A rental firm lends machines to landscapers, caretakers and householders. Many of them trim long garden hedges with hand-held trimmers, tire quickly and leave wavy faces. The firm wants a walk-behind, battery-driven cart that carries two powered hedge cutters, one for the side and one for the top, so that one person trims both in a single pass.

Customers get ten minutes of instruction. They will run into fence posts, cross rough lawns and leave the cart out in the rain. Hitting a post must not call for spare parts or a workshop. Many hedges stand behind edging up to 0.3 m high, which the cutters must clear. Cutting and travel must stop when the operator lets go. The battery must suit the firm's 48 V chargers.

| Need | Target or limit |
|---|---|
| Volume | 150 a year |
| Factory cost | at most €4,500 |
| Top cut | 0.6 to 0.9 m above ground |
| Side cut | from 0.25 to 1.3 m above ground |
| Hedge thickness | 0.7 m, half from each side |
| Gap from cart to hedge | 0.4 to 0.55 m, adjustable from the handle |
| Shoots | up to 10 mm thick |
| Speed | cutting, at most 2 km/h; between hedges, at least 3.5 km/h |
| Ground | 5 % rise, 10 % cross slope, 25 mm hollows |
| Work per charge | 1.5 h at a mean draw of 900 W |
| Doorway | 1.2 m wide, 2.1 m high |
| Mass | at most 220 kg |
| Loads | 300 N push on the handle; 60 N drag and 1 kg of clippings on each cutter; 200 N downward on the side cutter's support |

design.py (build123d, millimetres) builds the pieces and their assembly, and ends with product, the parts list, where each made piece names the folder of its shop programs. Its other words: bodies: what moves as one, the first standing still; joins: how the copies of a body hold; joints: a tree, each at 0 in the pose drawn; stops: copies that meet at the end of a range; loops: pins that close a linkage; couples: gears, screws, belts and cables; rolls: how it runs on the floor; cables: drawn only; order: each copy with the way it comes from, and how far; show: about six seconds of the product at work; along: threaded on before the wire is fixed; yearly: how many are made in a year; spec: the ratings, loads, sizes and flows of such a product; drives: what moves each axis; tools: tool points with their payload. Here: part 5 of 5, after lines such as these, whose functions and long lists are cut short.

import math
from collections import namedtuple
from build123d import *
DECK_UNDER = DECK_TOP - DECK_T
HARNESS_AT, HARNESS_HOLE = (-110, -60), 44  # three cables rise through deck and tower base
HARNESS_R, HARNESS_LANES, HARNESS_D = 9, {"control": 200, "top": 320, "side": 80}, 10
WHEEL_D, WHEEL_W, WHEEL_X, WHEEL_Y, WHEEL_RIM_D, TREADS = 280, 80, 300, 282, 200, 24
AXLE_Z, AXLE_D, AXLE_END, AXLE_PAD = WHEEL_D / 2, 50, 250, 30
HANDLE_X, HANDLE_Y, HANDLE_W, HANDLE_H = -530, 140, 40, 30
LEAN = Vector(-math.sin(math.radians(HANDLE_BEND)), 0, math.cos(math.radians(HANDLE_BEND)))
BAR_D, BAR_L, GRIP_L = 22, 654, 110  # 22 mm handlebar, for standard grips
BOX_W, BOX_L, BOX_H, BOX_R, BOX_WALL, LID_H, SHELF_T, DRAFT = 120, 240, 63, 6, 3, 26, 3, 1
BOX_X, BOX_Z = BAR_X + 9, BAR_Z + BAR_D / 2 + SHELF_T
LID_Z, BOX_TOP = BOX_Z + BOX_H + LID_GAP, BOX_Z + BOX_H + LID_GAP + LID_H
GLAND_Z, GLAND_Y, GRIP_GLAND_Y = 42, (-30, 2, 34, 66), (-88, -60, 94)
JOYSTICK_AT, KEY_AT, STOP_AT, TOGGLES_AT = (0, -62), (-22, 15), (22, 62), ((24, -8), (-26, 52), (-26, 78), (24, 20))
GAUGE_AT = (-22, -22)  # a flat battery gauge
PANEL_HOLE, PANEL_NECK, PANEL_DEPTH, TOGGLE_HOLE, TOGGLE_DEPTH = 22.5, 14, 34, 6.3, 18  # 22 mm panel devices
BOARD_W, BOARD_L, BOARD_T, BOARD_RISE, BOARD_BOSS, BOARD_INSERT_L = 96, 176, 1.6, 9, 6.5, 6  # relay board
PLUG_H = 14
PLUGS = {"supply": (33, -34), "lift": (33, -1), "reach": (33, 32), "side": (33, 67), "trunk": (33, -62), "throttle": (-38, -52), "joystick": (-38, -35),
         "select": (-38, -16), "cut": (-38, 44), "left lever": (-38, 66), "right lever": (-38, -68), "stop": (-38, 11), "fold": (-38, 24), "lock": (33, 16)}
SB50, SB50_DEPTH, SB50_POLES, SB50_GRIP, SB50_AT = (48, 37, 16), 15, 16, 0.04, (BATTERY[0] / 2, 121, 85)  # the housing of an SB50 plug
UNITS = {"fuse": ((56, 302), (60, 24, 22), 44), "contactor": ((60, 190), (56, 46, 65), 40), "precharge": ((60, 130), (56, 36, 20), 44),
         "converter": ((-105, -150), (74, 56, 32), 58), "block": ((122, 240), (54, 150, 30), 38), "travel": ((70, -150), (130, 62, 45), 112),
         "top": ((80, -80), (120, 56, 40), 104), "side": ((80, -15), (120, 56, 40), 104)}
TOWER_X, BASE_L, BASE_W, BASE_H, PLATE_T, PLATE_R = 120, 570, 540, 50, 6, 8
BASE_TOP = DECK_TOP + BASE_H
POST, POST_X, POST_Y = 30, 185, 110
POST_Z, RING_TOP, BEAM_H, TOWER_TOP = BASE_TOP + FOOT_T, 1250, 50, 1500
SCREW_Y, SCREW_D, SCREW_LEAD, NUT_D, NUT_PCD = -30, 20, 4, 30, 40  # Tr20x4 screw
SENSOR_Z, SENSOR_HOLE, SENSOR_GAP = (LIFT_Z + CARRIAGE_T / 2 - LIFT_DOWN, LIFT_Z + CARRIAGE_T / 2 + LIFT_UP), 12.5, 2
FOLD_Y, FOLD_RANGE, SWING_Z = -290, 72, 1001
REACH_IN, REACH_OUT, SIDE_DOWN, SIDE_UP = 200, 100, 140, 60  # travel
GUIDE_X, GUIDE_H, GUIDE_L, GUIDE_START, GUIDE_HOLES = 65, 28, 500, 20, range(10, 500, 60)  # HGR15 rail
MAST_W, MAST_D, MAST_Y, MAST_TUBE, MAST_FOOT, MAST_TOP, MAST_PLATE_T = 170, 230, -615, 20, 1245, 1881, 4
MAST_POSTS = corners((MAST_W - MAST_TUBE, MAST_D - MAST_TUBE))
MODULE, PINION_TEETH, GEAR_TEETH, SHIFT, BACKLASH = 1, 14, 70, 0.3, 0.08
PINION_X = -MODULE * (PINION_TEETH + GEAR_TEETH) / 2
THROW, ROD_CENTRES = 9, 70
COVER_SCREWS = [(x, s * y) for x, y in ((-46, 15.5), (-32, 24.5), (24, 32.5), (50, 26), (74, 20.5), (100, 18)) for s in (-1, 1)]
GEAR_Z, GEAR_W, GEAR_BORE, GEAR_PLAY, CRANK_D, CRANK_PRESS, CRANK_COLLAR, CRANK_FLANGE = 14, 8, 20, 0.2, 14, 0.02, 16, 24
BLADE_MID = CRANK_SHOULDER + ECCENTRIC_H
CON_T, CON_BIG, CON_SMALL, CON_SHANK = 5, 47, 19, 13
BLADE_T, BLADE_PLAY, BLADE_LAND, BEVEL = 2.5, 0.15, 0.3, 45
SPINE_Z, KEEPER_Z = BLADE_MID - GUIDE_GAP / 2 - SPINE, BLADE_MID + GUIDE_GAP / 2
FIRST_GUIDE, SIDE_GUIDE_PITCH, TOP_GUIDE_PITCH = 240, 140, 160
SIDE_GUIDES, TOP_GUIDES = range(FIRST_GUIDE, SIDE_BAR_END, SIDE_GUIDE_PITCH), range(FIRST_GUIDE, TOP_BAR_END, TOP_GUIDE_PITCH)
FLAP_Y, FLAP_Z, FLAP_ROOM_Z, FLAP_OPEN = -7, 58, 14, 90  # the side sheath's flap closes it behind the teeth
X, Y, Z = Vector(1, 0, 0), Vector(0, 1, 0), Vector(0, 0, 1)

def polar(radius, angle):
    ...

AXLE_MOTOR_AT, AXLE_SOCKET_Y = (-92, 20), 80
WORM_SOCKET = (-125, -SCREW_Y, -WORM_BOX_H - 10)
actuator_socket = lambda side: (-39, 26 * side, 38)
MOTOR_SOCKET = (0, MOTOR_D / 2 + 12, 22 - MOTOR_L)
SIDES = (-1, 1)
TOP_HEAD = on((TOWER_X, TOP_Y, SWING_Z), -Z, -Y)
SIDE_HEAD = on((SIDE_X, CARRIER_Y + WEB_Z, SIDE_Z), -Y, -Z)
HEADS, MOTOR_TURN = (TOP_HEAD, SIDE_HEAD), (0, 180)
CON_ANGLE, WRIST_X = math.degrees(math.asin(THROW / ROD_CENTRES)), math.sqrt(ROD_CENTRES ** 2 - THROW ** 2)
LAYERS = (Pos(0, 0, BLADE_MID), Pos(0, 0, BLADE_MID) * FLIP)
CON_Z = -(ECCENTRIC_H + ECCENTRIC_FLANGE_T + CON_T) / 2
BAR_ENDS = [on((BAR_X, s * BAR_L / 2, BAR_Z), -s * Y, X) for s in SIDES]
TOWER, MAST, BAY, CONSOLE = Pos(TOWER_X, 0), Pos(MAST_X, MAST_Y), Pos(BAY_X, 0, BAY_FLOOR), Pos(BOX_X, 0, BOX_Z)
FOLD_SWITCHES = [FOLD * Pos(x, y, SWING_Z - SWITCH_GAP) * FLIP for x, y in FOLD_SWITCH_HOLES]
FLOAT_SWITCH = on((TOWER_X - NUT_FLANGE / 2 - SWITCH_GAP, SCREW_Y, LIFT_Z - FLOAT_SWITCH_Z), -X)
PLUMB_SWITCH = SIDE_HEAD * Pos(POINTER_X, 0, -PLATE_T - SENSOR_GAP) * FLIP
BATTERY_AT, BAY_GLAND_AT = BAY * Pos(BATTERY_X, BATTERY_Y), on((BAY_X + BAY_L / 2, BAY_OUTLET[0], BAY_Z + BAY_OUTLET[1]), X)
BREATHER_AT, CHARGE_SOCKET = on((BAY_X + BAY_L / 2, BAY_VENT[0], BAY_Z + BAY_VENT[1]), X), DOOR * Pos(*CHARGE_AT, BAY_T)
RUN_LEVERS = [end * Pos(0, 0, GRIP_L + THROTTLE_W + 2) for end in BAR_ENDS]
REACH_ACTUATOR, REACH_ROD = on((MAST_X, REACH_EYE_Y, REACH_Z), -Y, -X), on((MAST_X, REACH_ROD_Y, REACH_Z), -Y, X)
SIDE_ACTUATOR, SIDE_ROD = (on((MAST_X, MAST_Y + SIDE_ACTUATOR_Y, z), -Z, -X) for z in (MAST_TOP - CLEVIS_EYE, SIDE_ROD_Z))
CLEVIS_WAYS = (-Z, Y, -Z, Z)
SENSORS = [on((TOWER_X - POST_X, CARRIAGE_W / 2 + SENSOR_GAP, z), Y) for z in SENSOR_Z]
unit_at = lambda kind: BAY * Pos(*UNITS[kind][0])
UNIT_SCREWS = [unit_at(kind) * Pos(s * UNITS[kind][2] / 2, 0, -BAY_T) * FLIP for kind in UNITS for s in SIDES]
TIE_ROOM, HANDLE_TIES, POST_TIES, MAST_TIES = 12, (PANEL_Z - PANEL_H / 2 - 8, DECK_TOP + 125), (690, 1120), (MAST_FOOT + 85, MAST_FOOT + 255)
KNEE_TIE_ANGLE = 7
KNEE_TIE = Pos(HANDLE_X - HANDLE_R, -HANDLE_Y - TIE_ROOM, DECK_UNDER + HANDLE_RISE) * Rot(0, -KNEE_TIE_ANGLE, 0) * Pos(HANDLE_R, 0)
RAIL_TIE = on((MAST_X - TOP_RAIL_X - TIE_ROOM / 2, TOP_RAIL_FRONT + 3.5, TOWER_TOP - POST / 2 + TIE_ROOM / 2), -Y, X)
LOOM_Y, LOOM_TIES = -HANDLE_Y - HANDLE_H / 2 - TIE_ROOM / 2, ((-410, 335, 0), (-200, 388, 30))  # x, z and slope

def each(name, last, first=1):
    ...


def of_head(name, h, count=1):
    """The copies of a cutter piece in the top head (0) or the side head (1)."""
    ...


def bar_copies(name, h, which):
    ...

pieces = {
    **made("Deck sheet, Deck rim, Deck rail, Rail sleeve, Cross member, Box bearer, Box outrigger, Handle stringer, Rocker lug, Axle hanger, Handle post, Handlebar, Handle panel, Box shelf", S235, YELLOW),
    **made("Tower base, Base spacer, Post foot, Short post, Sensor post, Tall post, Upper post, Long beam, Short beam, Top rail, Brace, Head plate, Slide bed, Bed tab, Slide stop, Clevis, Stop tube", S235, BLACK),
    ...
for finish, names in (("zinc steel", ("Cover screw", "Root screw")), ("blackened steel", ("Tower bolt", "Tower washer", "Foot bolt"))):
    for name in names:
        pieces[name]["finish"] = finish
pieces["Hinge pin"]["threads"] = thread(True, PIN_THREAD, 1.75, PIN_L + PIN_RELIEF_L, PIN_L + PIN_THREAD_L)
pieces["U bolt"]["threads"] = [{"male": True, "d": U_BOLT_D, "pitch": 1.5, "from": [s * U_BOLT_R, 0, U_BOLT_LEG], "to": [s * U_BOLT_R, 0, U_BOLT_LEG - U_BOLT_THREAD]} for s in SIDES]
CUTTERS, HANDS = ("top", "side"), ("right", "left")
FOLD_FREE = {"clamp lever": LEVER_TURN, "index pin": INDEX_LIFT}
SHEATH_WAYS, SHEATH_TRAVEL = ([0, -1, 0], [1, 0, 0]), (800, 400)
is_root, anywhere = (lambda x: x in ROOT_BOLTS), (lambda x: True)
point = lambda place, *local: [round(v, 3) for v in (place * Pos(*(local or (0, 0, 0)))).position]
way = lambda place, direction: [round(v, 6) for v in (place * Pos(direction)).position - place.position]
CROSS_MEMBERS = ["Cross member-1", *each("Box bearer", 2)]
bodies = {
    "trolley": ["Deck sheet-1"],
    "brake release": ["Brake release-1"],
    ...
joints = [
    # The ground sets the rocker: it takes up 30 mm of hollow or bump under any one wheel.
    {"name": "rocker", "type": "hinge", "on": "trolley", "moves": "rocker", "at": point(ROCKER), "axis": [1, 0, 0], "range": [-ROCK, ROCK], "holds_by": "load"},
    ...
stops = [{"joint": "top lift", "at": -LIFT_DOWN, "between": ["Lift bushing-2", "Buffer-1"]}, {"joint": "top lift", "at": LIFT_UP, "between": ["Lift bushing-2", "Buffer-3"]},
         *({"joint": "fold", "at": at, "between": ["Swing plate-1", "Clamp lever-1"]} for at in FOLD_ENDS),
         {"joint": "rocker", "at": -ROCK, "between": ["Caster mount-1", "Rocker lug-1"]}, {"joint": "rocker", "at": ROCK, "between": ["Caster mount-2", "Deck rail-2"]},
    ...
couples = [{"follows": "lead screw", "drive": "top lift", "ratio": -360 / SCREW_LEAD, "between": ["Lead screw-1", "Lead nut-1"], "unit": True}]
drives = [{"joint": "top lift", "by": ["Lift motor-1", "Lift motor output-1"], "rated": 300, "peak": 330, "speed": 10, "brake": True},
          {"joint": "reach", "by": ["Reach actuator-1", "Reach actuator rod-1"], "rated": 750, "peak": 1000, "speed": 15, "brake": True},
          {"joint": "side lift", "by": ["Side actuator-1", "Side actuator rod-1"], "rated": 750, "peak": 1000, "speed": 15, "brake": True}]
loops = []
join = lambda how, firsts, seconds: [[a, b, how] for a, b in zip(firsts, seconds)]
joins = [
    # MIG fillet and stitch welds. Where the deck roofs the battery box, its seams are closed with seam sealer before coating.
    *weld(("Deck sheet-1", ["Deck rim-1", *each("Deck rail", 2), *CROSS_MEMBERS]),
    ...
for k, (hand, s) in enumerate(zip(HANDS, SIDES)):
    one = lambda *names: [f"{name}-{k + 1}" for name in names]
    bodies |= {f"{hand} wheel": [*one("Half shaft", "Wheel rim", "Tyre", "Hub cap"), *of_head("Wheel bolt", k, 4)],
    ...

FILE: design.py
for h, (cutter, head) in enumerate(zip(CUTTERS, HEADS)):
    one = lambda name, count=1: of_head(name, h, count)
    axis, along = way(head, Z), way(head, X)
    bodies |= {f"{cutter} crank": [*one("Crank shaft"), *one("Crank gear"), *one("Tolerance ring"), *one("Eccentric", 2), *one("Crank key"), *one("Crank bearing inner", 2)],
               f"{cutter} pinion": [*one("Pinion"), *one("Cutter rotor"), *one("Pinion bearing inner", 2)], f"{cutter} sheath": [f"{cutter.title()} sheath-1"]}
    joints += [{"name": f"{cutter} crank", "type": "hinge", "on": f"{cutter} cutter", "moves": f"{cutter} crank", "at": point(head, 0, 0, GEAR_Z), "axis": axis},
               {"name": f"{cutter} pinion", "type": "hinge", "on": f"{cutter} cutter", "moves": f"{cutter} pinion", "at": point(head, PINION_X, 0, GEAR_Z), "axis": axis},
               {"name": f"{cutter} sheath", "type": "slide", "on": f"{cutter} cutter", "moves": f"{cutter} sheath", "at": point(head, FIRST_GUIDE, 0, BLADE_MID),
                "axis": SHEATH_WAYS[h], "range": [0, SHEATH_TRAVEL[h]], "loose": True, **({"after": {"sheath flap": FLAP_OPEN}} if h else {})}]
    for k, (layer, place) in enumerate(zip(("inner", "outer"), LAYERS)):
        rod, knife = f"{cutter} {layer} rod", f"{cutter} {layer} blade"
        bodies |= {rod: [one("Connecting rod", 2)[k], one("Wrist pin", 2)[k]], knife: [f"{knife.capitalize()}-1"]}
        joints += [{"name": rod, "type": "hinge", "on": f"{cutter} crank", "moves": rod, "at": point(head * place, 0, THROW, CON_Z + CON_T / 2), "axis": axis},
                   {"name": knife, "type": "slide", "on": f"{cutter} cutter", "moves": knife, "at": point(head * place, FIRST_GUIDE, 0, -BLADE_T / 2), "axis": along}]
        loops += [{"between": [rod, knife], "at": point(head * place, WRIST_X, 0, -BLADE_T / 2), "axis": axis}]
    couples += [{"follows": f"{cutter} pinion", "drive": f"{cutter} crank", "ratio": -GEAR_TEETH / PINION_TEETH, "between": [*one("Pinion"), *one("Crank gear")]}]
    drives += [{"joint": f"{cutter} crank", "by": [*one("Cutter motor"), *one("Cutter rotor")], "rated": 3.6, "peak": 7, "speed": 7200}]
    joins += [*join("press", [one(f"{shaft} bearing outer", 2)[1] for shaft in ("Crank", "Pinion")], one("Gear cover") * 2),
              *join("press", [one(f"{shaft} bearing inner", 2)[0] for shaft in ("Crank", "Pinion")], [*one("Crank shaft"), *one("Pinion")]),
              *join("press", [*one("Tolerance ring"), *one("Eccentric", 2)], one("Crank shaft") * 3), *join("press", one("Crank gear"), one("Tolerance ring")),
              *join("press", one("Wrist pin", 2), one("Connecting rod", 2)), *join("press", one("Cover dowel", 2), one("Gear case") * 2)]

# The two straps keep the flap shut. Their buckles are left off
bodies["sheath flap"] = ["Sheath flap-1"]

joints += [{"name": "sheath flap", "type": "hinge", "on": "side sheath", "moves": "sheath flap", "at": point(SIDE_HEAD, SIDE_GUIDES[-1], FLAP_Y, FLAP_Z), "axis": way(SIDE_HEAD, -X),
            "range": [0, FLAP_OPEN], "holds_by": ["Side sheath-1", "Sheath flap-1"]}]


# ---------------------------------------------------------------- Order of assembly
def put(copies, direction=None, travel=60, **more):
    step = {"put": [copies] if isinstance(copies, str) else list(copies), **more}
    return step | {"from": list(direction), "travel": travel} if direction is not None else step


def group(name, *steps):
    return {"group": name, "steps": list(steps)}


def by_side(names, direction, travel=60, count=1):
    """The copies of the -y side from -direction, then those of the +y side from direction."""
    return [put([c for name in names for c in of_head(name, k, count)], direction * s, travel) for k, s in enumerate(SIDES)]


def from_the_sides(name, count, rise):
    """Copies that lie on the -y and +y sides in turn: each comes in sideways, and then along its bolt."""
    return [put(each(name, count)[k::2], path=[[0, 0, rise], [0, 60 * s, 0]]) for k, s in enumerate(SIDES)]


def cutter_steps(h):
    one, name = (lambda piece, count=1: of_head(piece, h, count)), CUTTERS[h].title()
    up = Vector(way(HEADS[h], Z))
    bearing = lambda shaft, k: [one(f"{shaft} bearing {ring}", 2)[k] for ring in ("outer", "inner")]
    rod = lambda k, side: group(f"{name} rod {k + 1}", put(one("Connecting rod", 2)[k]), put(one("Wrist pin", 2)[k], up * side, 20))
    return [
        rod(0, 1), rod(1, -1),
        group(f"{name} crank", put(one("Crank shaft")), put(one("Tolerance ring"), up), put(one("Crank gear"), up), put(one("Crank key"), way(HEADS[h], X), 20), put(f"@{name} rod 1", up),
              put(one("Eccentric", 2)[0], up), put(one("Eccentric", 2)[1], up), put(bearing("Crank", 0), -up, 20)),
        group(f"{name} pinion", put(one("Pinion")), put(bearing("Pinion", 0), -up, 40)),
        group(f"{name} cover", put(one("Gear cover")), put(bearing("Crank", 1) + bearing("Pinion", 1), -up, 20)),
        group(f"{name} cutter", put(one("Gear case")), put(one("Grease nipple"), way(HEADS[h], -X), 20), put(one("Cover dowel", 2), up, 20), put(f"{name} spine-1", up),
              put(f"@{name} pinion", up, 80), put(f"@{name} crank", up), put(f"{name} inner blade-1", up), put(f"{name} outer blade-1", up), put(bar_copies("Guide spacer", h, anywhere), up, 30),
              put(f"@{name} rod 2", up, 30), put(f"{name} keeper-1", up, 30), put(one("Root screw", 2) + bar_copies("Guide screw", h, lambda x: not is_root(x)), up),
              put(bar_copies("Guide nut", h, anywhere), -up, 20), put(one("Felt wiper"), up, 30), put(one("Cover gasket"), up, 30), put(one("Wear plate"), up, 30),
              put(f"@{name} cover", up, 30), put(one("Cover screw", len(COVER_SCREWS)), up, 30)),
    ]


def mount_cutter(h):
    one, up = (lambda piece, count=1: of_head(piece, h, count)), Vector(way(HEADS[h], Z))
    return [put(one("Cutter motor") + one("Cutter rotor"), -up, 30), put(one("Motor screw", 2), up, 30), put(f"@{CUTTERS[h].title()} cutter", up, 40),
            put(one("Ear washer", 2), up, 50), put(one("Ear screw", 2) + one("Nose screw", 2), up, 50)]


def pin_eye(k):
    return [put(f"Clevis pin-{k}", X, 130), put(f"Clevis clip-{k}", CLEVIS_WAYS[k - 1], 15)]


order = [
    group("trolley frame", put("Deck rim-1"), put(each("Deck rail", 2), -Z), put(each("Rail sleeve", 6), Z),
          put(CROSS_MEMBERS + each("Box outrigger", 2), -Z), put(each("Handle stringer", 2), -Z), put("Deck sheet-1", Z), put(each("Weight stud", 4), -Z),
          put(each("Rocker lug", 2) + each("Axle hanger", 2), -Z, 80), put(each("Handle post", 2), Z), put("Handlebar-1", -Y, 520), put("Handle panel-1", X), put("Box shelf-1", Z)),
    put("@trolley frame"), put(each("Rivet nut", 8), -Z, 20), put(each("Handle cap", 2), LEAN, 20), put("Deck grommet-1", Z, 20),
    put("Counterweight-1", -Z), put(each("Weight washer", 4), -Z, 20), put(each("Weight nut", 4), -Z, 20),
    group("tower base", put("Tower base-1"), put(each("Foot nut", 8), -Z), put(each("Base spacer", 6), -Z), put("Base grommet-1", Z, 20)),
    put("@tower base", Z), put(each("Tower washer", 6), Z, 20), put(each("Tower bolt", 6), Z, 80),
    put(["Transaxle-1", "Brake release-1", *each("Half shaft", 2)], -Z, 200), put(each("U bolt", 2), -Z, 100), *from_the_sides("Axle nut", 4, 20),
    # A wheel passes low under the deck's rim, is lifted to the axle's height, and goes on to its spigot
    *(put([f"Wheel rim-{k + 1}", f"Tyre-{k + 1}"], path=[[0, 5 * s, 0], [0, 0, -9], [0, 140 * s, 0]]) for k, s in enumerate(SIDES)),
    *by_side(["Wheel bolt"], Y, 40, 4), *by_side(["Hub cap"], Y, 30),
    group("rocker", put("Rocker hub-1"), put("Rocker beam-1", Y), put(each("Caster mount", 2), Z), put("Rocker cap-1", Y, 120), *by_side(["Rocker bush"], X, 30)),
    put("@rocker", -Z, 80), put("Rocker pin-1", -X, 150), put("Rocker washer-1", X, 30), put("Rocker nut-1", X, 30),
    put(each("Caster plate", 2) + each("Caster fork", 2), -Z),
    *(put([f"Caster {name}-{k + 1 + s}" for k in (1, 2, 5, 6)], path=[[0, 0, -drop], [40 * s, 0, 0]]) for name, drop in (("washer", 1), ("bolt", 16.5)) for s in SIDES),
    put(each("Caster core", 2) + each("Caster tyre", 2), -Z, 140), *by_side(["Caster axle"], Y, 100), *by_side(["Caster axle nut"], -Y, 30),
    group("battery box", put("Battery box-1"), put("Box end-1", -Y), put("Door frame-1", Y), put(each("Battery strap", 2), Z, 170), put(each("Rivet nut", 12, 9), Y, 20),
          put(each("Battery stop", 2), -Z, 20), put(each("Stop sleeve", 2), Z, 20), put("Axle gland-1", X, 20), put("Axle gland nut-1", -X, 12), put("Breather-1", X, 20), put("Breather nut-1", -X, 12),
          put(["Main fuse-1", "Contactor-1", "Precharge module-1", "Converter-1", "Fuse block-1", "Travel controller-1", *each("Cutter driver", 2)], Z, 140),
          put(each("Floor washer", len(UNIT_SCREWS)), -Z, 20), put(each("Unit screw", len(UNIT_SCREWS)), -Z, 20), put("Box gasket-1", Z, 20), put("Door gasket-1", Y, 40)),
    put("@battery box", -Z, 200), put(each("Battery box screw", 8), -Z, 25),

    # The screw is pressed in on the bench, where an anvil of 20 mm backs the bearing's inner ring through the housing's bore
    group("lead screw", put("Bearing housing-1"), put(["Screw bearing outer-1", "Screw bearing inner-1"], Z, 20), put(["Lead screw-1", "Lead nut-1"], Z, 30)),
    put(each("Rod flange", 4), Z), put(each("Flange screw", 8), Z, 40), put("@lead screw", Z), put(each("Housing screw", 3), Z, 30),
    group("lift carriage", put("Lift carriage-1"), put(each("Arm rib", 2), -Z), put("Hinge column-1", Z), put("Index disc-1", Z), put("Hinge bush-1", -Z, 30), put("Hinge bush-2", Z, 30),
          put(each("Lift bushing", 4), -Z, 110), put(each("Lift bushing screw", 16), -Z, 25),
          put(each("Fold switch", 2), Z, 70), put(each("Limit switch nut", 6, 5), -Z, 55), put("Limit switch-3", -X, 20), put("Limit switch nut-7", -X, 55)),
    put("@lift carriage", Z, 420), *(put(of_head("Lead nut screw", k, 2), path=[[0, 0, -50], [0, -60 * s, 0]]) for k, s in enumerate(SIDES)), put("Coupling-1", Z, 40),
    group("tower frame", put(["Short post-1", "Sensor post-1", *each("Tall post", 2)]), put(each("Post foot", 4), -Z), put(each("Short beam", 2), Z, 300), *by_side(["Long beam"], Y),
          put("Head plate-1", Z, 260), put(each("Upper post", 2), Z), put(each("Top rail", 2), Z), put(each("Brace", 2), (0, -0.707, -0.707)), put(each("Bed tab", 6), Z),
          put(each("Tube cap", 2), Z, 20), put(["Tube cap-3", "Tube cap-5"], -Y, 20), put(["Tube cap-4", "Tube cap-6"], Y, 20),
          put(["Lift motor-1", "Lift motor output-1"], -Z, 100), put(each("Lift motor screw", 4), Z, 30), put(each("Rod flange", 8, 5), Z, 40), put(each("Flange screw", 16, 9), Z, 40)),
    put("@tower frame", Z, 900), put(each("Foot bolt", 8), Z, 30),
    put(each("Stop tube", 2), path=[[0, 0, -55], [0, 120, 0]]), put(each("Buffer", 4), Y, 120), put(each("Lift rod", 4), Z, 950),
    put([f"Set screw-{k}" for k in (1, 3, 5, 7)], -Y, 15), put([f"Set screw-{k}" for k in (2, 4, 6, 8)], Y, 15),
    put(each("Limit switch", 2), Y, 60), put(["Limit switch nut-1", "Limit switch nut-3"], -Y, 12), put(["Limit switch nut-2", "Limit switch nut-4"], Y, 30),
    group("swing plate", put("Swing plate-1"), put("Plunger nut-1", Z), put("Hinge pin-1", Z, 160), put(["Index plunger-1", "Index pin-1"], Z, 30)),
    put("@swing plate", Z, 160), put("Hinge washer-1", -Z, 30), put("Hinge nut-1", -Z, 30), put("Clamp lever-1", Z),
    *cutter_steps(0), *mount_cutter(0),

    group("slide bed", put("Slide bed-1"), put("Clevis-1", -Z), put("Slide stop-1", Z), put("Stop bolt-1", -Z, 30)),
    put("@slide bed", Y, 450), put(each("Bed shim", 3), X, 25), put(each("Bed shim", 6, 4), -X, 25), put(each("Bed screw", 6), Z, 30),
    group("slide", put("Slide flange-1"), put(each("Slide beam", 2), Y), put("Slide tie-1", Z), put(each("Beam cap", 2), Y, 20),
          put(each("Guide rail", 2), -Z, 30), put(each("Rail screw", 2 * len(GUIDE_HOLES)), -Z, 25), put(each("Guide block", 4), Y, 320)),
    group("side carriage", put("Lift shelf-1"), put([*each("Shelf cheek", 2), "Clevis-4"], Z), put(each("Mast bushing", 4), -Z, 90), put(each("Mast bushing screw", 16), -Z, 25)),
    group("mast", put(each("Mast post", 4)), put(each("Post plug", 4), -Z, 30), put(each("Mast long tie", 2), Z), put(each("Mast short tie", 2), Z), put("Mast top plate-1", Z),
          put("Clevis-3", -Z), put("Mast back plate-1", Y), put("Clevis-2", Y), put("@slide", Y), put(each("Slide bolt", 4), -Y, 30),
          put(["Side actuator-1", "Side actuator rod-1"], -Z, 650), *pin_eye(3),
          put("@side carriage", -Z, 320), *pin_eye(4), put(each("Mast rod", 4), -Z, 650), put(each("Mast screw", 4), Z, 25), put("Mast foot plate-1", -Z, 30),
          put(each("Mast screw", 12, 5), -Z, 25)),
    put("@mast", Z, 80), put(each("Block screw", 16), -Z, 20), put(["Reach actuator-1", "Reach actuator rod-1"], -Z, 60), *pin_eye(1), *pin_eye(2),
    *cutter_steps(1),
    # On the bench the breakaway's nuts are set so that the bar slips under 70 N at its tip
    group("side head", put("Cutter plate-1"), put("Breakaway pin-1", Y, 30), put(each("Breakaway screw", 2), -Y, 80), put("Friction lining-1", Y, 80), put("Cutter carrier-1", Y, 80),
          put("Friction lining-2", Y, 100), put("Pressure plate-1", Y, 100), *(put(each(f"Breakaway {name}", 2), Y, 100) for name in ("spring", "washer", "nut")),
          put("Plumb switch-1", Y, 100), put("Limit switch nut-8", Y, 100), *mount_cutter(1)),
    put("@side head", -Y, 140), put(each("Carrier bolt", 3), -X, 25), put(each("Carrier bolt", 6, 4), X, 25),

    put("Control box-1", Z), put(each("Sealing washer", 4), Z, 90), put(each("Box screw", 4), Z, 90), put(each("Box nut", 4), -Z, 15), put("Relay board-1", Z, 90), put(each("Board screw", 6), Z, 90),
    put(each("Harness gland", 4), X, 20), put(each("Harness gland nut", 4), -X, 12), put(each("Grip gland", 3), X, 20), put(each("Grip gland nut", 3), -X, 12),
    put("Lid gasket-1", Z, 20),
    group("control lid", put("Control lid-1"), put(["Joystick-1", "Key switch-1", "Emergency stop button-1", "Battery gauge-1"], Z), put(each("Panel nut", 4), -Z),
          put(each("Toggle switch", 4), -Z, 30), put(each("Toggle nut", 4), Z, 20)),
    put("@control lid", Z), put(each("Lid screw", 4), Z, 30),
    *by_side(["Hold to run lever"], Y, 180), put("Throttle-1", -Y, 150), *by_side(["Grip"], Y, 120),
    put([*each("Handle tie", 3), *each("Post tie", 3), *each("Mast tie", 2)], in_place="tied"),
    group("battery door", put("Battery door-1"), put(each("Battery pad", 2), -Y, 20), put("Charge socket-1", Y, 40), put("Socket nut-1", -Y, 40)),
    put("Battery-1", Y, 370), put("Battery plug-1", path=[[20, 0, 0], [0, 120, 0]]), put("@battery door", Y, 60), put(each("Door screw", 4), Y, 20),
    *(put(copies, direction, travel) for copies, direction, travel in zip((["Top sheath-1"], ["Side sheath-1", "Sheath flap-1"]), SHEATH_WAYS, SHEATH_TRAVEL)),
]


# ---------------------------------------------------------------- Wiring
def cable(d, *stations, finish="black rubber"):
    """A station is a point, with its direction as a fourth item where that is given; a body's name holds for the stations after it."""
    body, run = "trolley", []
    for station in stations:
        if isinstance(station, str):
            body = station
        else:
            run.append((body, Vector(*station[:3]), station[3] if len(station) > 3 else None))
    chord = lambda k: (run[k + 1][1] - run[k][1]).normalized()
    heading = lambda k: Vector(run[k][2] or chord(k - 1) + chord(k)).normalized()
    return {"d": d, "finish": finish, "through": [[body, [round(v, 1) for v in at], [round(v, 3) for v in heading(k)]] for k, (body, at, _) in enumerate(run)]}


def terminal(kind, x, y, direction):
    return (*point(unit_at(kind), x, y, UNITS[kind][1][2]), direction)


def jumper(d, start, end, rise, finish):
    """An arch between two terminals, each a unit and a place on its top."""
    a, b = terminal(*start, Z), terminal(*end, -Z)
    return cable(d, a, ((a[0] + b[0]) / 2, (a[1] + b[1]) / 2, max(a[2], b[2]) + rise, (b[0] - a[0], b[1] - a[1], 0)), b, finish=finish)


def in_bay(x, y, z, direction=None):
    return (*point(BAY, x, y, z), direction)


def in_box(x, y, z, direction=None):
    return (BOX_X + x, y, BOX_Z + z, direction)


def plug(name, shift=0):
    return in_box(PLUGS[name][0], PLUGS[name][1] + shift, BOARD_RISE + BOARD_T + PLUG_H, -Z)


def under_lid(at, depth, shift=0, direction=-Z):
    return in_box(at[0] + shift, at[1], BOX_TOP - BOX_Z - depth, direction)


def loom(k):
    """Cable k of the loom: out of its gland, down the handle and along the deck."""
    y, (across, out) = GLAND_Y[k], LOOM_LANES[k]
    path = [(-562, 850, 250), (-564, 785, 285), (KNEE_TIE.position.X, KNEE_TIE.position.Z, 270 + KNEE_TIE_ANGLE), *((HANDLE_X, z, 270) for z in HANDLE_TIES), (-500, 360, 320), LOOM_TIES[0], (-310, 339, 10), LOOM_TIES[1]]
    return [in_box(BOX_W / 2 - 8, y, GLAND_Z, X), in_box(BOX_W / 2 + 25, y, GLAND_Z, X), in_box(BOX_W / 2 + 70, y - 22, 10, (0, -0.6, -0.8)), in_box(BOX_W / 2 + 35, y - 80, -28, (-0.5, -0.85, -0.1)),
            *((x + polar(across, slope + 90)[0], LOOM_Y - out, z + polar(across, slope + 90)[1], (polar(1, slope)[0], 0, polar(1, slope)[1])) for x, z, slope in path)]


def lashing(place, long, wide):
    turn = [(*point(place, polar(long, a)[0], polar(wide, a)[1], 0), way(place, (polar(long, a + 90)[0], polar(wide, a + 90)[1], 0))) for a in range(0, 361, 60)]
    return cable(3, *turn, finish="black plastic")


def up_the_post(lane):
    x, y = POST_LANES[lane]
    return [(TOWER_X - POST_X + x, -POST_Y + y, z, Z) for z in (POST_TIES[0] - 190, *POST_TIES)]


def through_the_deck(lane, direction):
    x, y = polar(HARNESS_R, HARNESS_LANES[lane])
    return [(HARNESS_AT[0] + x, HARNESS_AT[1] + y, z, direction) for z in (DECK_UNDER - 8, BASE_TOP + 8)[::int(direction.Z)]]


def to_the_mast(lane, ties=MAST_TIES):
    """Along the tower's beam and brace to the top rail's tie, in a hanging loop to the mast, and up its post."""
    step, post = 11 * lane, MAST * Pos(*MAST_POSTS[0])
    return [(0, -140 - step, 1222), (66 - step, -165, 1330, (0, -0.6, 0.8)), (*point(RAIL_TIE, -14.5, -step, 0), -Y), (74 - step, -430, 1370), (97 + step, -570, 1195),
            "mast", *((*point(post, step - 5, -15.5, z), Z) for z in (MAST_FOOT - 8, *ties))]


LOOM_LANES, LOOP_TIE = ((-11, 0), (0, 0), (11, 0), (0, 11)), (-168, -205, 1050)
POST_LANES = {"side cutter": (-20.5, 9), "lift": (-20.5, -2), "reach": (-20.5, -13), "side actuator": (-9, -20.5), "top cutter": (3, -20.5)}
MOTOR_SOCKETS = [point(head * Pos(PINION_X, 0, -PLATE_T) * Rot(0, 0, a), *MOTOR_SOCKET) for head, a in zip(HEADS, MOTOR_TURN)]
LIFT_SOCKET, RED, BLUE = point(TOWER * Pos(0, SCREW_Y, RING_TOP), *WORM_SOCKET), "red rubber", "blue rubber"
battery_pole = lambda s: [(*point(BATTERY_AT * Pos(SB50_AT), x - SB50_DEPTH, s * SB50_POLES / 2, 0), X) for x in (0, SB50[0])]

# Rails. 48 V 60 A: battery, plug, main fuse, contactor, fuse block (35 A travel, 25 A each cutter, 10 A converter); 10 mm2 to the block, 4 mm2 beyond and to its ways ahead of the contactor.
#   24 V 15 A: converter, control cable (2 x 2.5 and 13 x 0.25 mm2), relay board with its own 15 A fuse. 5 V 20 mA: travel controller, for the throttle.
#   The charge socket has a 10 A way ahead of the contactor (2 x 1.5 mm2); its third pin inhibits the travel controller while a charger is plugged in.
# Key switch and emergency stop button lie in series, fed from a 3 A way ahead of the contactor; the battery gauge hangs behind the key. They feed the precharge module, which fills
#   the drives' capacitors through its resistor and only then pulls the contactor. The button's second contact takes the 24 V off levers and joystick, so all drives stop by either way.
# RUN passes through the side bar's plumb switch, both hold-to-run levers, and relay K1, which arms only when both levers have been let go. Nothing travels or cuts without it.
# Transaxle motor, its Hall encoder and its brake: travel controller, axle cable (3 x 4 and 9 x 0.5 mm2). The hand release opens the brake's circuit, and the controller then won't drive.
#   RUN is the controller's enable, and also works relay K2, which passes the throttle: without RUN, controller and brake stop the cart with 30 N m a wheel.
#   It runs at 1.5 km/h, with full torque, unless FAST is live. FAST gives 4 km/h, and passes through the second fold switch and the off contacts of both cutter toggles.
#   The throttle's changeover switch feeds FORWARD or REVERSE, and without either the controller stands still. REVERSE also passes through the second fold switch, so it is dead while the top bar is out.
#   The fourth toggle feeds the differential lock's 24 V coil, through the control cable and the axle cable. A spring opens the lock.
# Cutter motors and their Hall encoders: one cutter driver each, cutter cables (3 x 2.5 and 5 x 0.25 mm2). RUN reaches each driver's enable through its own toggle.
#   The first fold switch lies in the top driver's enable alone: with that bar folded, the side cutter and the three slides still work.
# Lift motor: bridge U1, limited to 4.6 A upward and 2.6 A downward; lift cable (2 x 1.5 and 7 x 0.25 mm2), which also brings the fold switches, and the limit switches into its inputs.
#   The switch at the floating nut lies in series with the lower one.
# Reach actuator: bridge U2. Side actuator: U3. Each is limited to 3.1 A, has a cable of 2 x 1.5 mm2, and its limit switches inside; two more cores in the side one bring the plumb switch.
#   These three are set by eye and have no encoder. The joystick works them, also while the side bar is swung; a third toggle chooses top or side lift.
# Every cable that enters the battery box ends in a keyed plug, and has a loop that lets the box down to the floor while plugged in; so has the charge socket's lead.
cables = [
    cable(7, *battery_pole(1), in_bay(74, 280, 70), terminal("fuse", 22, 0, -Z), finish=RED),
    cable(7, *battery_pole(-1), in_bay(92, 252, 72), terminal("block", -14, 10, -Z)),
    cable(7, terminal("fuse", -22, 0, Z), in_bay(36, 275, 48, -Y), in_bay(42, 234, 66), in_bay(44, 214, 92, -Y), terminal("contactor", -16, 4, -Z), finish=RED),
    jumper(7, ("contactor", 16, 4), ("block", -8, -40), 24, RED), jumper(4, ("fuse", -10, -6), ("block", -20, 44), 18, RED),
    *(jumper(2, ("contactor", x, -16), ("precharge", x, 4), 14, colour) for x, colour in ((-16, RED), (0, BLUE), (16, RED))), jumper(3, ("precharge", 22, -8), ("block", -20, -68), 20, BLUE),
    *(jumper(4, ("block", x + dx, y), (kind, at + dx, 0), rise, colour) for kind, x, y, at, rise in (("travel", -10, -52, 0, 60), ("top", 2, -60, 25, 48), ("side", 14, -68, 42, 34))
      for dx, colour in ((0, RED), (6, "black rubber"))),
    *(cable(d, terminal("block", -16, y, Z), in_bay(100, 110, z, -Y), in_bay(40, -30, z), in_bay(-40, -125, z - 12), terminal("converter", 26, at, -Z), finish=colour)
      for d, y, z, at, colour in ((3, -30, 118, -18, RED), (3, -24, 123, -6, "black rubber"), (5, -16, 129, 12, BLUE))),
    *(jumper(4, ("block", 22, y), (kind, x, 18), rise, BLUE) for kind, y, x, rise in (("travel", -30, 22, 72), ("top", -40, 52, 60), ("side", -50, 54, 46))),
    cable(12, terminal("travel", 30, -12, Z), (*point(BAY_GLAND_AT, 0, 0, -8), X), (*point(BAY_GLAND_AT, 0, 0, 28), X), (230, -90, 250), (262, 0, 275), (235, 62, 278),
          (*point(Pos(WHEEL_X, 0, AXLE_Z), AXLE_MOTOR_AT[0], AXLE_SOCKET_Y, AXLE_MOTOR_AT[1] + 66), -Z)),
    cable(10, *loom(0), (-145, -115, 415), *through_the_deck("control", -Z), in_bay(-120, -45, 100), in_bay(-105, -28, 62), in_bay(-30, -28, 62), in_bay(24, -20, 96), in_bay(45, 35, 80), in_bay(112, 130, 104),
          in_bay(124, 200, 90), terminal("block", 4, -12, -Z)),
    cable(10, *loom(1), (-120, -140, 428), *up_the_post("lift"), (-80, -60, 1165), (-55, -10, 1130), (*LIFT_SOCKET, Z)),
    cable(8, *loom(2), (-125, -148, 438), *up_the_post("reach"), (-88, -100, 1235), (-30, -5, 1290), (120, 10, 1275), (190, 70, 1335), (*point(REACH_ACTUATOR, *actuator_socket(1)), Z)),
    cable(8, *loom(3), (-115, -158, 430), *up_the_post("side actuator"), *to_the_mast(0), (120, -735, 1740, Z), (180, -715, 1822), (*point(SIDE_ACTUATOR, *actuator_socket(-1)), Y)),
    cable(10, terminal("top", -48, 0, Z), in_bay(5, -120, 82), in_bay(-55, -160, 85), in_bay(-100, -115, 105), *through_the_deck("top", Z), (-98, -134, 440), *up_the_post("top cutter"), (-66, -170, 1185), (-120, -205, 1140),
          (*LOOP_TIE, -Z), (-125, -225, 960), "top cutter", (*MOTOR_SOCKETS[0], X)),
    cable(10, terminal("side", -48, 0, Z), in_bay(-5, -45, 78), in_bay(-55, -100, 58), in_bay(-100, -75, 80), *through_the_deck("side", Z), *up_the_post("side cutter"), (-80, -135, 1190), *to_the_mast(1, MAST_TIES[:1]),
          "side cutter", (160, -870, 1570, Z), (150, -820, 1630), (*MOTOR_SOCKETS[1], X)),  # it bows free from the lower tie
    cable(6, "lift carriage", (*point(FOLD_SWITCHES[0], 0, 0, 58), -Z), (70, -212, 905, -X), "trolley", (45, -190, 735, Y), (30, -150, 850, Z),  # a hanging loop for the lift's travel
          (-125, -215, 960), (LOOP_TIE[0], LOOP_TIE[1] + 8, LOOP_TIE[2], Z), (-120, -196, 1138), (-66, -158, 1172), (-34, -110, 1165), (-28, -40, 1130), (LIFT_SOCKET[0], -4, LIFT_SOCKET[2], Z)),
    cable(4, "lift carriage", (*point(FOLD_SWITCHES[1], 0, 0, 58), -Z), (160, -236, 908), (*point(FOLD_SWITCHES[0], 2, 0, 58), Z)),
    cable(4, "lift carriage", (*point(FLOAT_SWITCH, 0, 0, 58), -X), (18, -55, 861, -Y), (50, -130, 872), (90, -180, 906), (*point(FOLD_SWITCHES[0], 0, -2, 58), Z)),
    cable(4, "side carriage", (*point(PLUMB_SWITCH, 0, 0, 58), Y), (250, -760, 1345), (195, -755, 1215, -X), "mast", *((*point(MAST * Pos(*MAST_POSTS[0]), -14, -17, z), Z) for z in (MAST_FOOT + 30, *MAST_TIES)),
          (111, -735, 1740, Z), (178, -715, 1831), (*point(SIDE_ACTUATOR * Pos(0, 0, -4), *actuator_socket(-1)), Y)),
    *(cable(3, (*point(CHARGE_SOCKET, x, 0, -PANEL_DEPTH), -Y), in_bay(140 - x, 225, 105), in_bay(140 - x, 215, 65), terminal("block", 18 - x, 30, -Z), finish=colour)
      for x, colour in ((-5, RED), (0, BLUE), (5, "black rubber"))),
    cable(2, under_lid(KEY_AT, PANEL_DEPTH, -4), in_box(-26, -4, 44, -Y), under_lid(GAUGE_AT, PANEL_DEPTH, -4, Z), finish=RED),
    cable(2, under_lid(GAUGE_AT, PANEL_DEPTH, 4), in_box(8, -26, 40), plug("supply", 4)),
    *(cable(4, (*point(place, 0, 0, 58), Y), (-86, 160, z + 30), (-84, 118, z + 90), (-75, 85, 1120), (LIFT_SOCKET[0], 4, LIFT_SOCKET[2], Z)) for place, z in zip(SENSORS, SENSOR_Z)),
    *(cable(5, (*point(place, 22, 0, 12), X), in_box(70, y + s * 85, -8), in_box(108, y + s * 28, 28), *(in_box(BOX_W / 2 + x, y, GLAND_Z, -X) for x in (22, -8)), in_box(0, PLUGS[name][1] - 8, 42), plug(name))
      for place, s, y, name in zip((RUN_LEVERS[0], BAR_ENDS[0] * Pos(0, 0, GRIP_L + 4), RUN_LEVERS[1]), (-1, -1, 1), GRIP_GLAND_Y, ("right lever", "throttle", "left lever"))),
    *(cable(3, in_box(BOX_W / 2 - 8, GLAND_Y[k], GLAND_Z, -X), plug(name), finish=BLUE) for k, name in ((0, "supply"), (1, "lift"), (2, "reach"), (3, "side"))),
    cable(2, in_box(BOX_W / 2 - 8, GLAND_Y[0], GLAND_Z, -X), plug("trunk"), finish=BLUE),
    cable(2, in_box(BOX_W / 2 - 8, GLAND_Y[1], GLAND_Z, -X), in_box(18, 10, 35), plug("fold"), finish=BLUE),
    *(cable(2, under_lid(at, depth, 3 * s), plug(name, 2.5 * s), finish=BLUE) for s in SIDES
      for at, depth, name in zip((JOYSTICK_AT, TOGGLES_AT[0], TOGGLES_AT[3]), (PANEL_DEPTH, TOGGLE_DEPTH, TOGGLE_DEPTH), ("joystick", "select", "lock"))),
    *(cable(2, under_lid(at, TOGGLE_DEPTH, 3 * s), plug("cut", pin if s > 0 else -2.5), finish=BLUE) for s in SIDES for at, pin in zip(TOGGLES_AT[1:], (0, 2.5))),
    *(cable(2, under_lid((STOP_AT[0], STOP_AT[1] + 4 * s), PANEL_DEPTH), plug("stop", 1.25 * s), finish=BLUE) for s in SIDES),
    cable(2, in_box(BOX_W / 2 - 8, GLAND_Y[0], GLAND_Z, -X), in_box(0, 0, 40), under_lid(KEY_AT, PANEL_DEPTH, 4, Z), finish=RED),
    cable(2, under_lid(KEY_AT, PANEL_DEPTH, -4), in_box(-4, 38, 40), under_lid(STOP_AT, PANEL_DEPTH, -4, Z), finish=RED),
    cable(2, under_lid(STOP_AT, PANEL_DEPTH, 4), in_box(18, 10, 40), in_box(BOX_W / 2 - 8, GLAND_Y[0], GLAND_Z, X), finish=RED),
    *(lashing(Pos(x, LOOM_Y - 4, z) * Rot(0, 90 - slope, 0), 18, 13) for x, z, slope in LOOM_TIES), lashing(Pos(LOOP_TIE) * Pos(0, 3), 7, 10),
]

product = {
    "name": "Cart-mounted twin-blade hedge trimmer",
    "yearly": 150,
    "pieces": pieces, "bodies": bodies, "joins": joins, "joints": joints, "stops": stops, "loops": loops, "couples": couples, "drives": drives,
    "tools": [{"on": "Top spine-1", "at": point(TOP_HEAD, TOP_GUIDES[2], 0, SPINE_Z), "payload_kg": 1},
              {"on": "Side spine-1", "at": point(SIDE_HEAD, SIDE_GUIDES[3], 0, SPINE_Z), "payload_kg": 1}],
    "rolls": {"along": [1, 0, 0], "wheels": [[f"{hand} {wheel}", f"{tyre}-{k + 1}"] for wheel, tyre in (("wheel", "Tyre"), ("caster wheel", "Caster tyre")) for k, hand in enumerate(HANDS)]},
    "cables": cables, "order": order,
    "show": [{"move": {"sheath flap": FLAP_OPEN}, "seconds": 0.3}, {"move": {f"{cutter} sheath": travel for cutter, travel in zip(CUTTERS, SHEATH_TRAVEL)}, "seconds": 0.6},
             {"move": {"reach": -REACH_IN, "side lift": -SIDE_DOWN, "top lift": -300, "fold": 0, "breakaway": 0}, "seconds": 1.4},
             {"move": {"top crank": 1440, "side crank": 1440, "fold": 0, "breakaway": 0, "roll": 500}, "seconds": 1.6, "steady": True},
             {"move": {"reach": REACH_OUT, "side lift": SIDE_UP, "top lift": 0, "top crank": 2520, "side crank": 2520, "fold": 0, "breakaway": 0, "roll": 800}, "seconds": 1.5},
             {"move": FOLD_FREE, "seconds": 0.3}, {"move": {"fold": FOLD_RANGE}, "seconds": 1}],
    "spec": {"grams": 172000, "volts": 48, "watts": 900, "run_hours": 1.5, "use": "outdoor",
             "loads": [{"on": "Handlebar-1", "newtons": 300, "way": [1, 0, 0]},
                       {"on": "Top spine-1", "newtons": 60, "way": [-1, 0, 0], "at": point(TOP_HEAD, TOP_GUIDES[2], 0, SPINE_Z)},
                       {"on": "Side spine-1", "newtons": 60, "way": [-1, 0, 0], "at": point(SIDE_HEAD, SIDE_GUIDES[3], 0, SPINE_Z)},
                       {"on": "Lift shelf-1", "newtons": 200, "way": [0, 0, -1]}]},
}
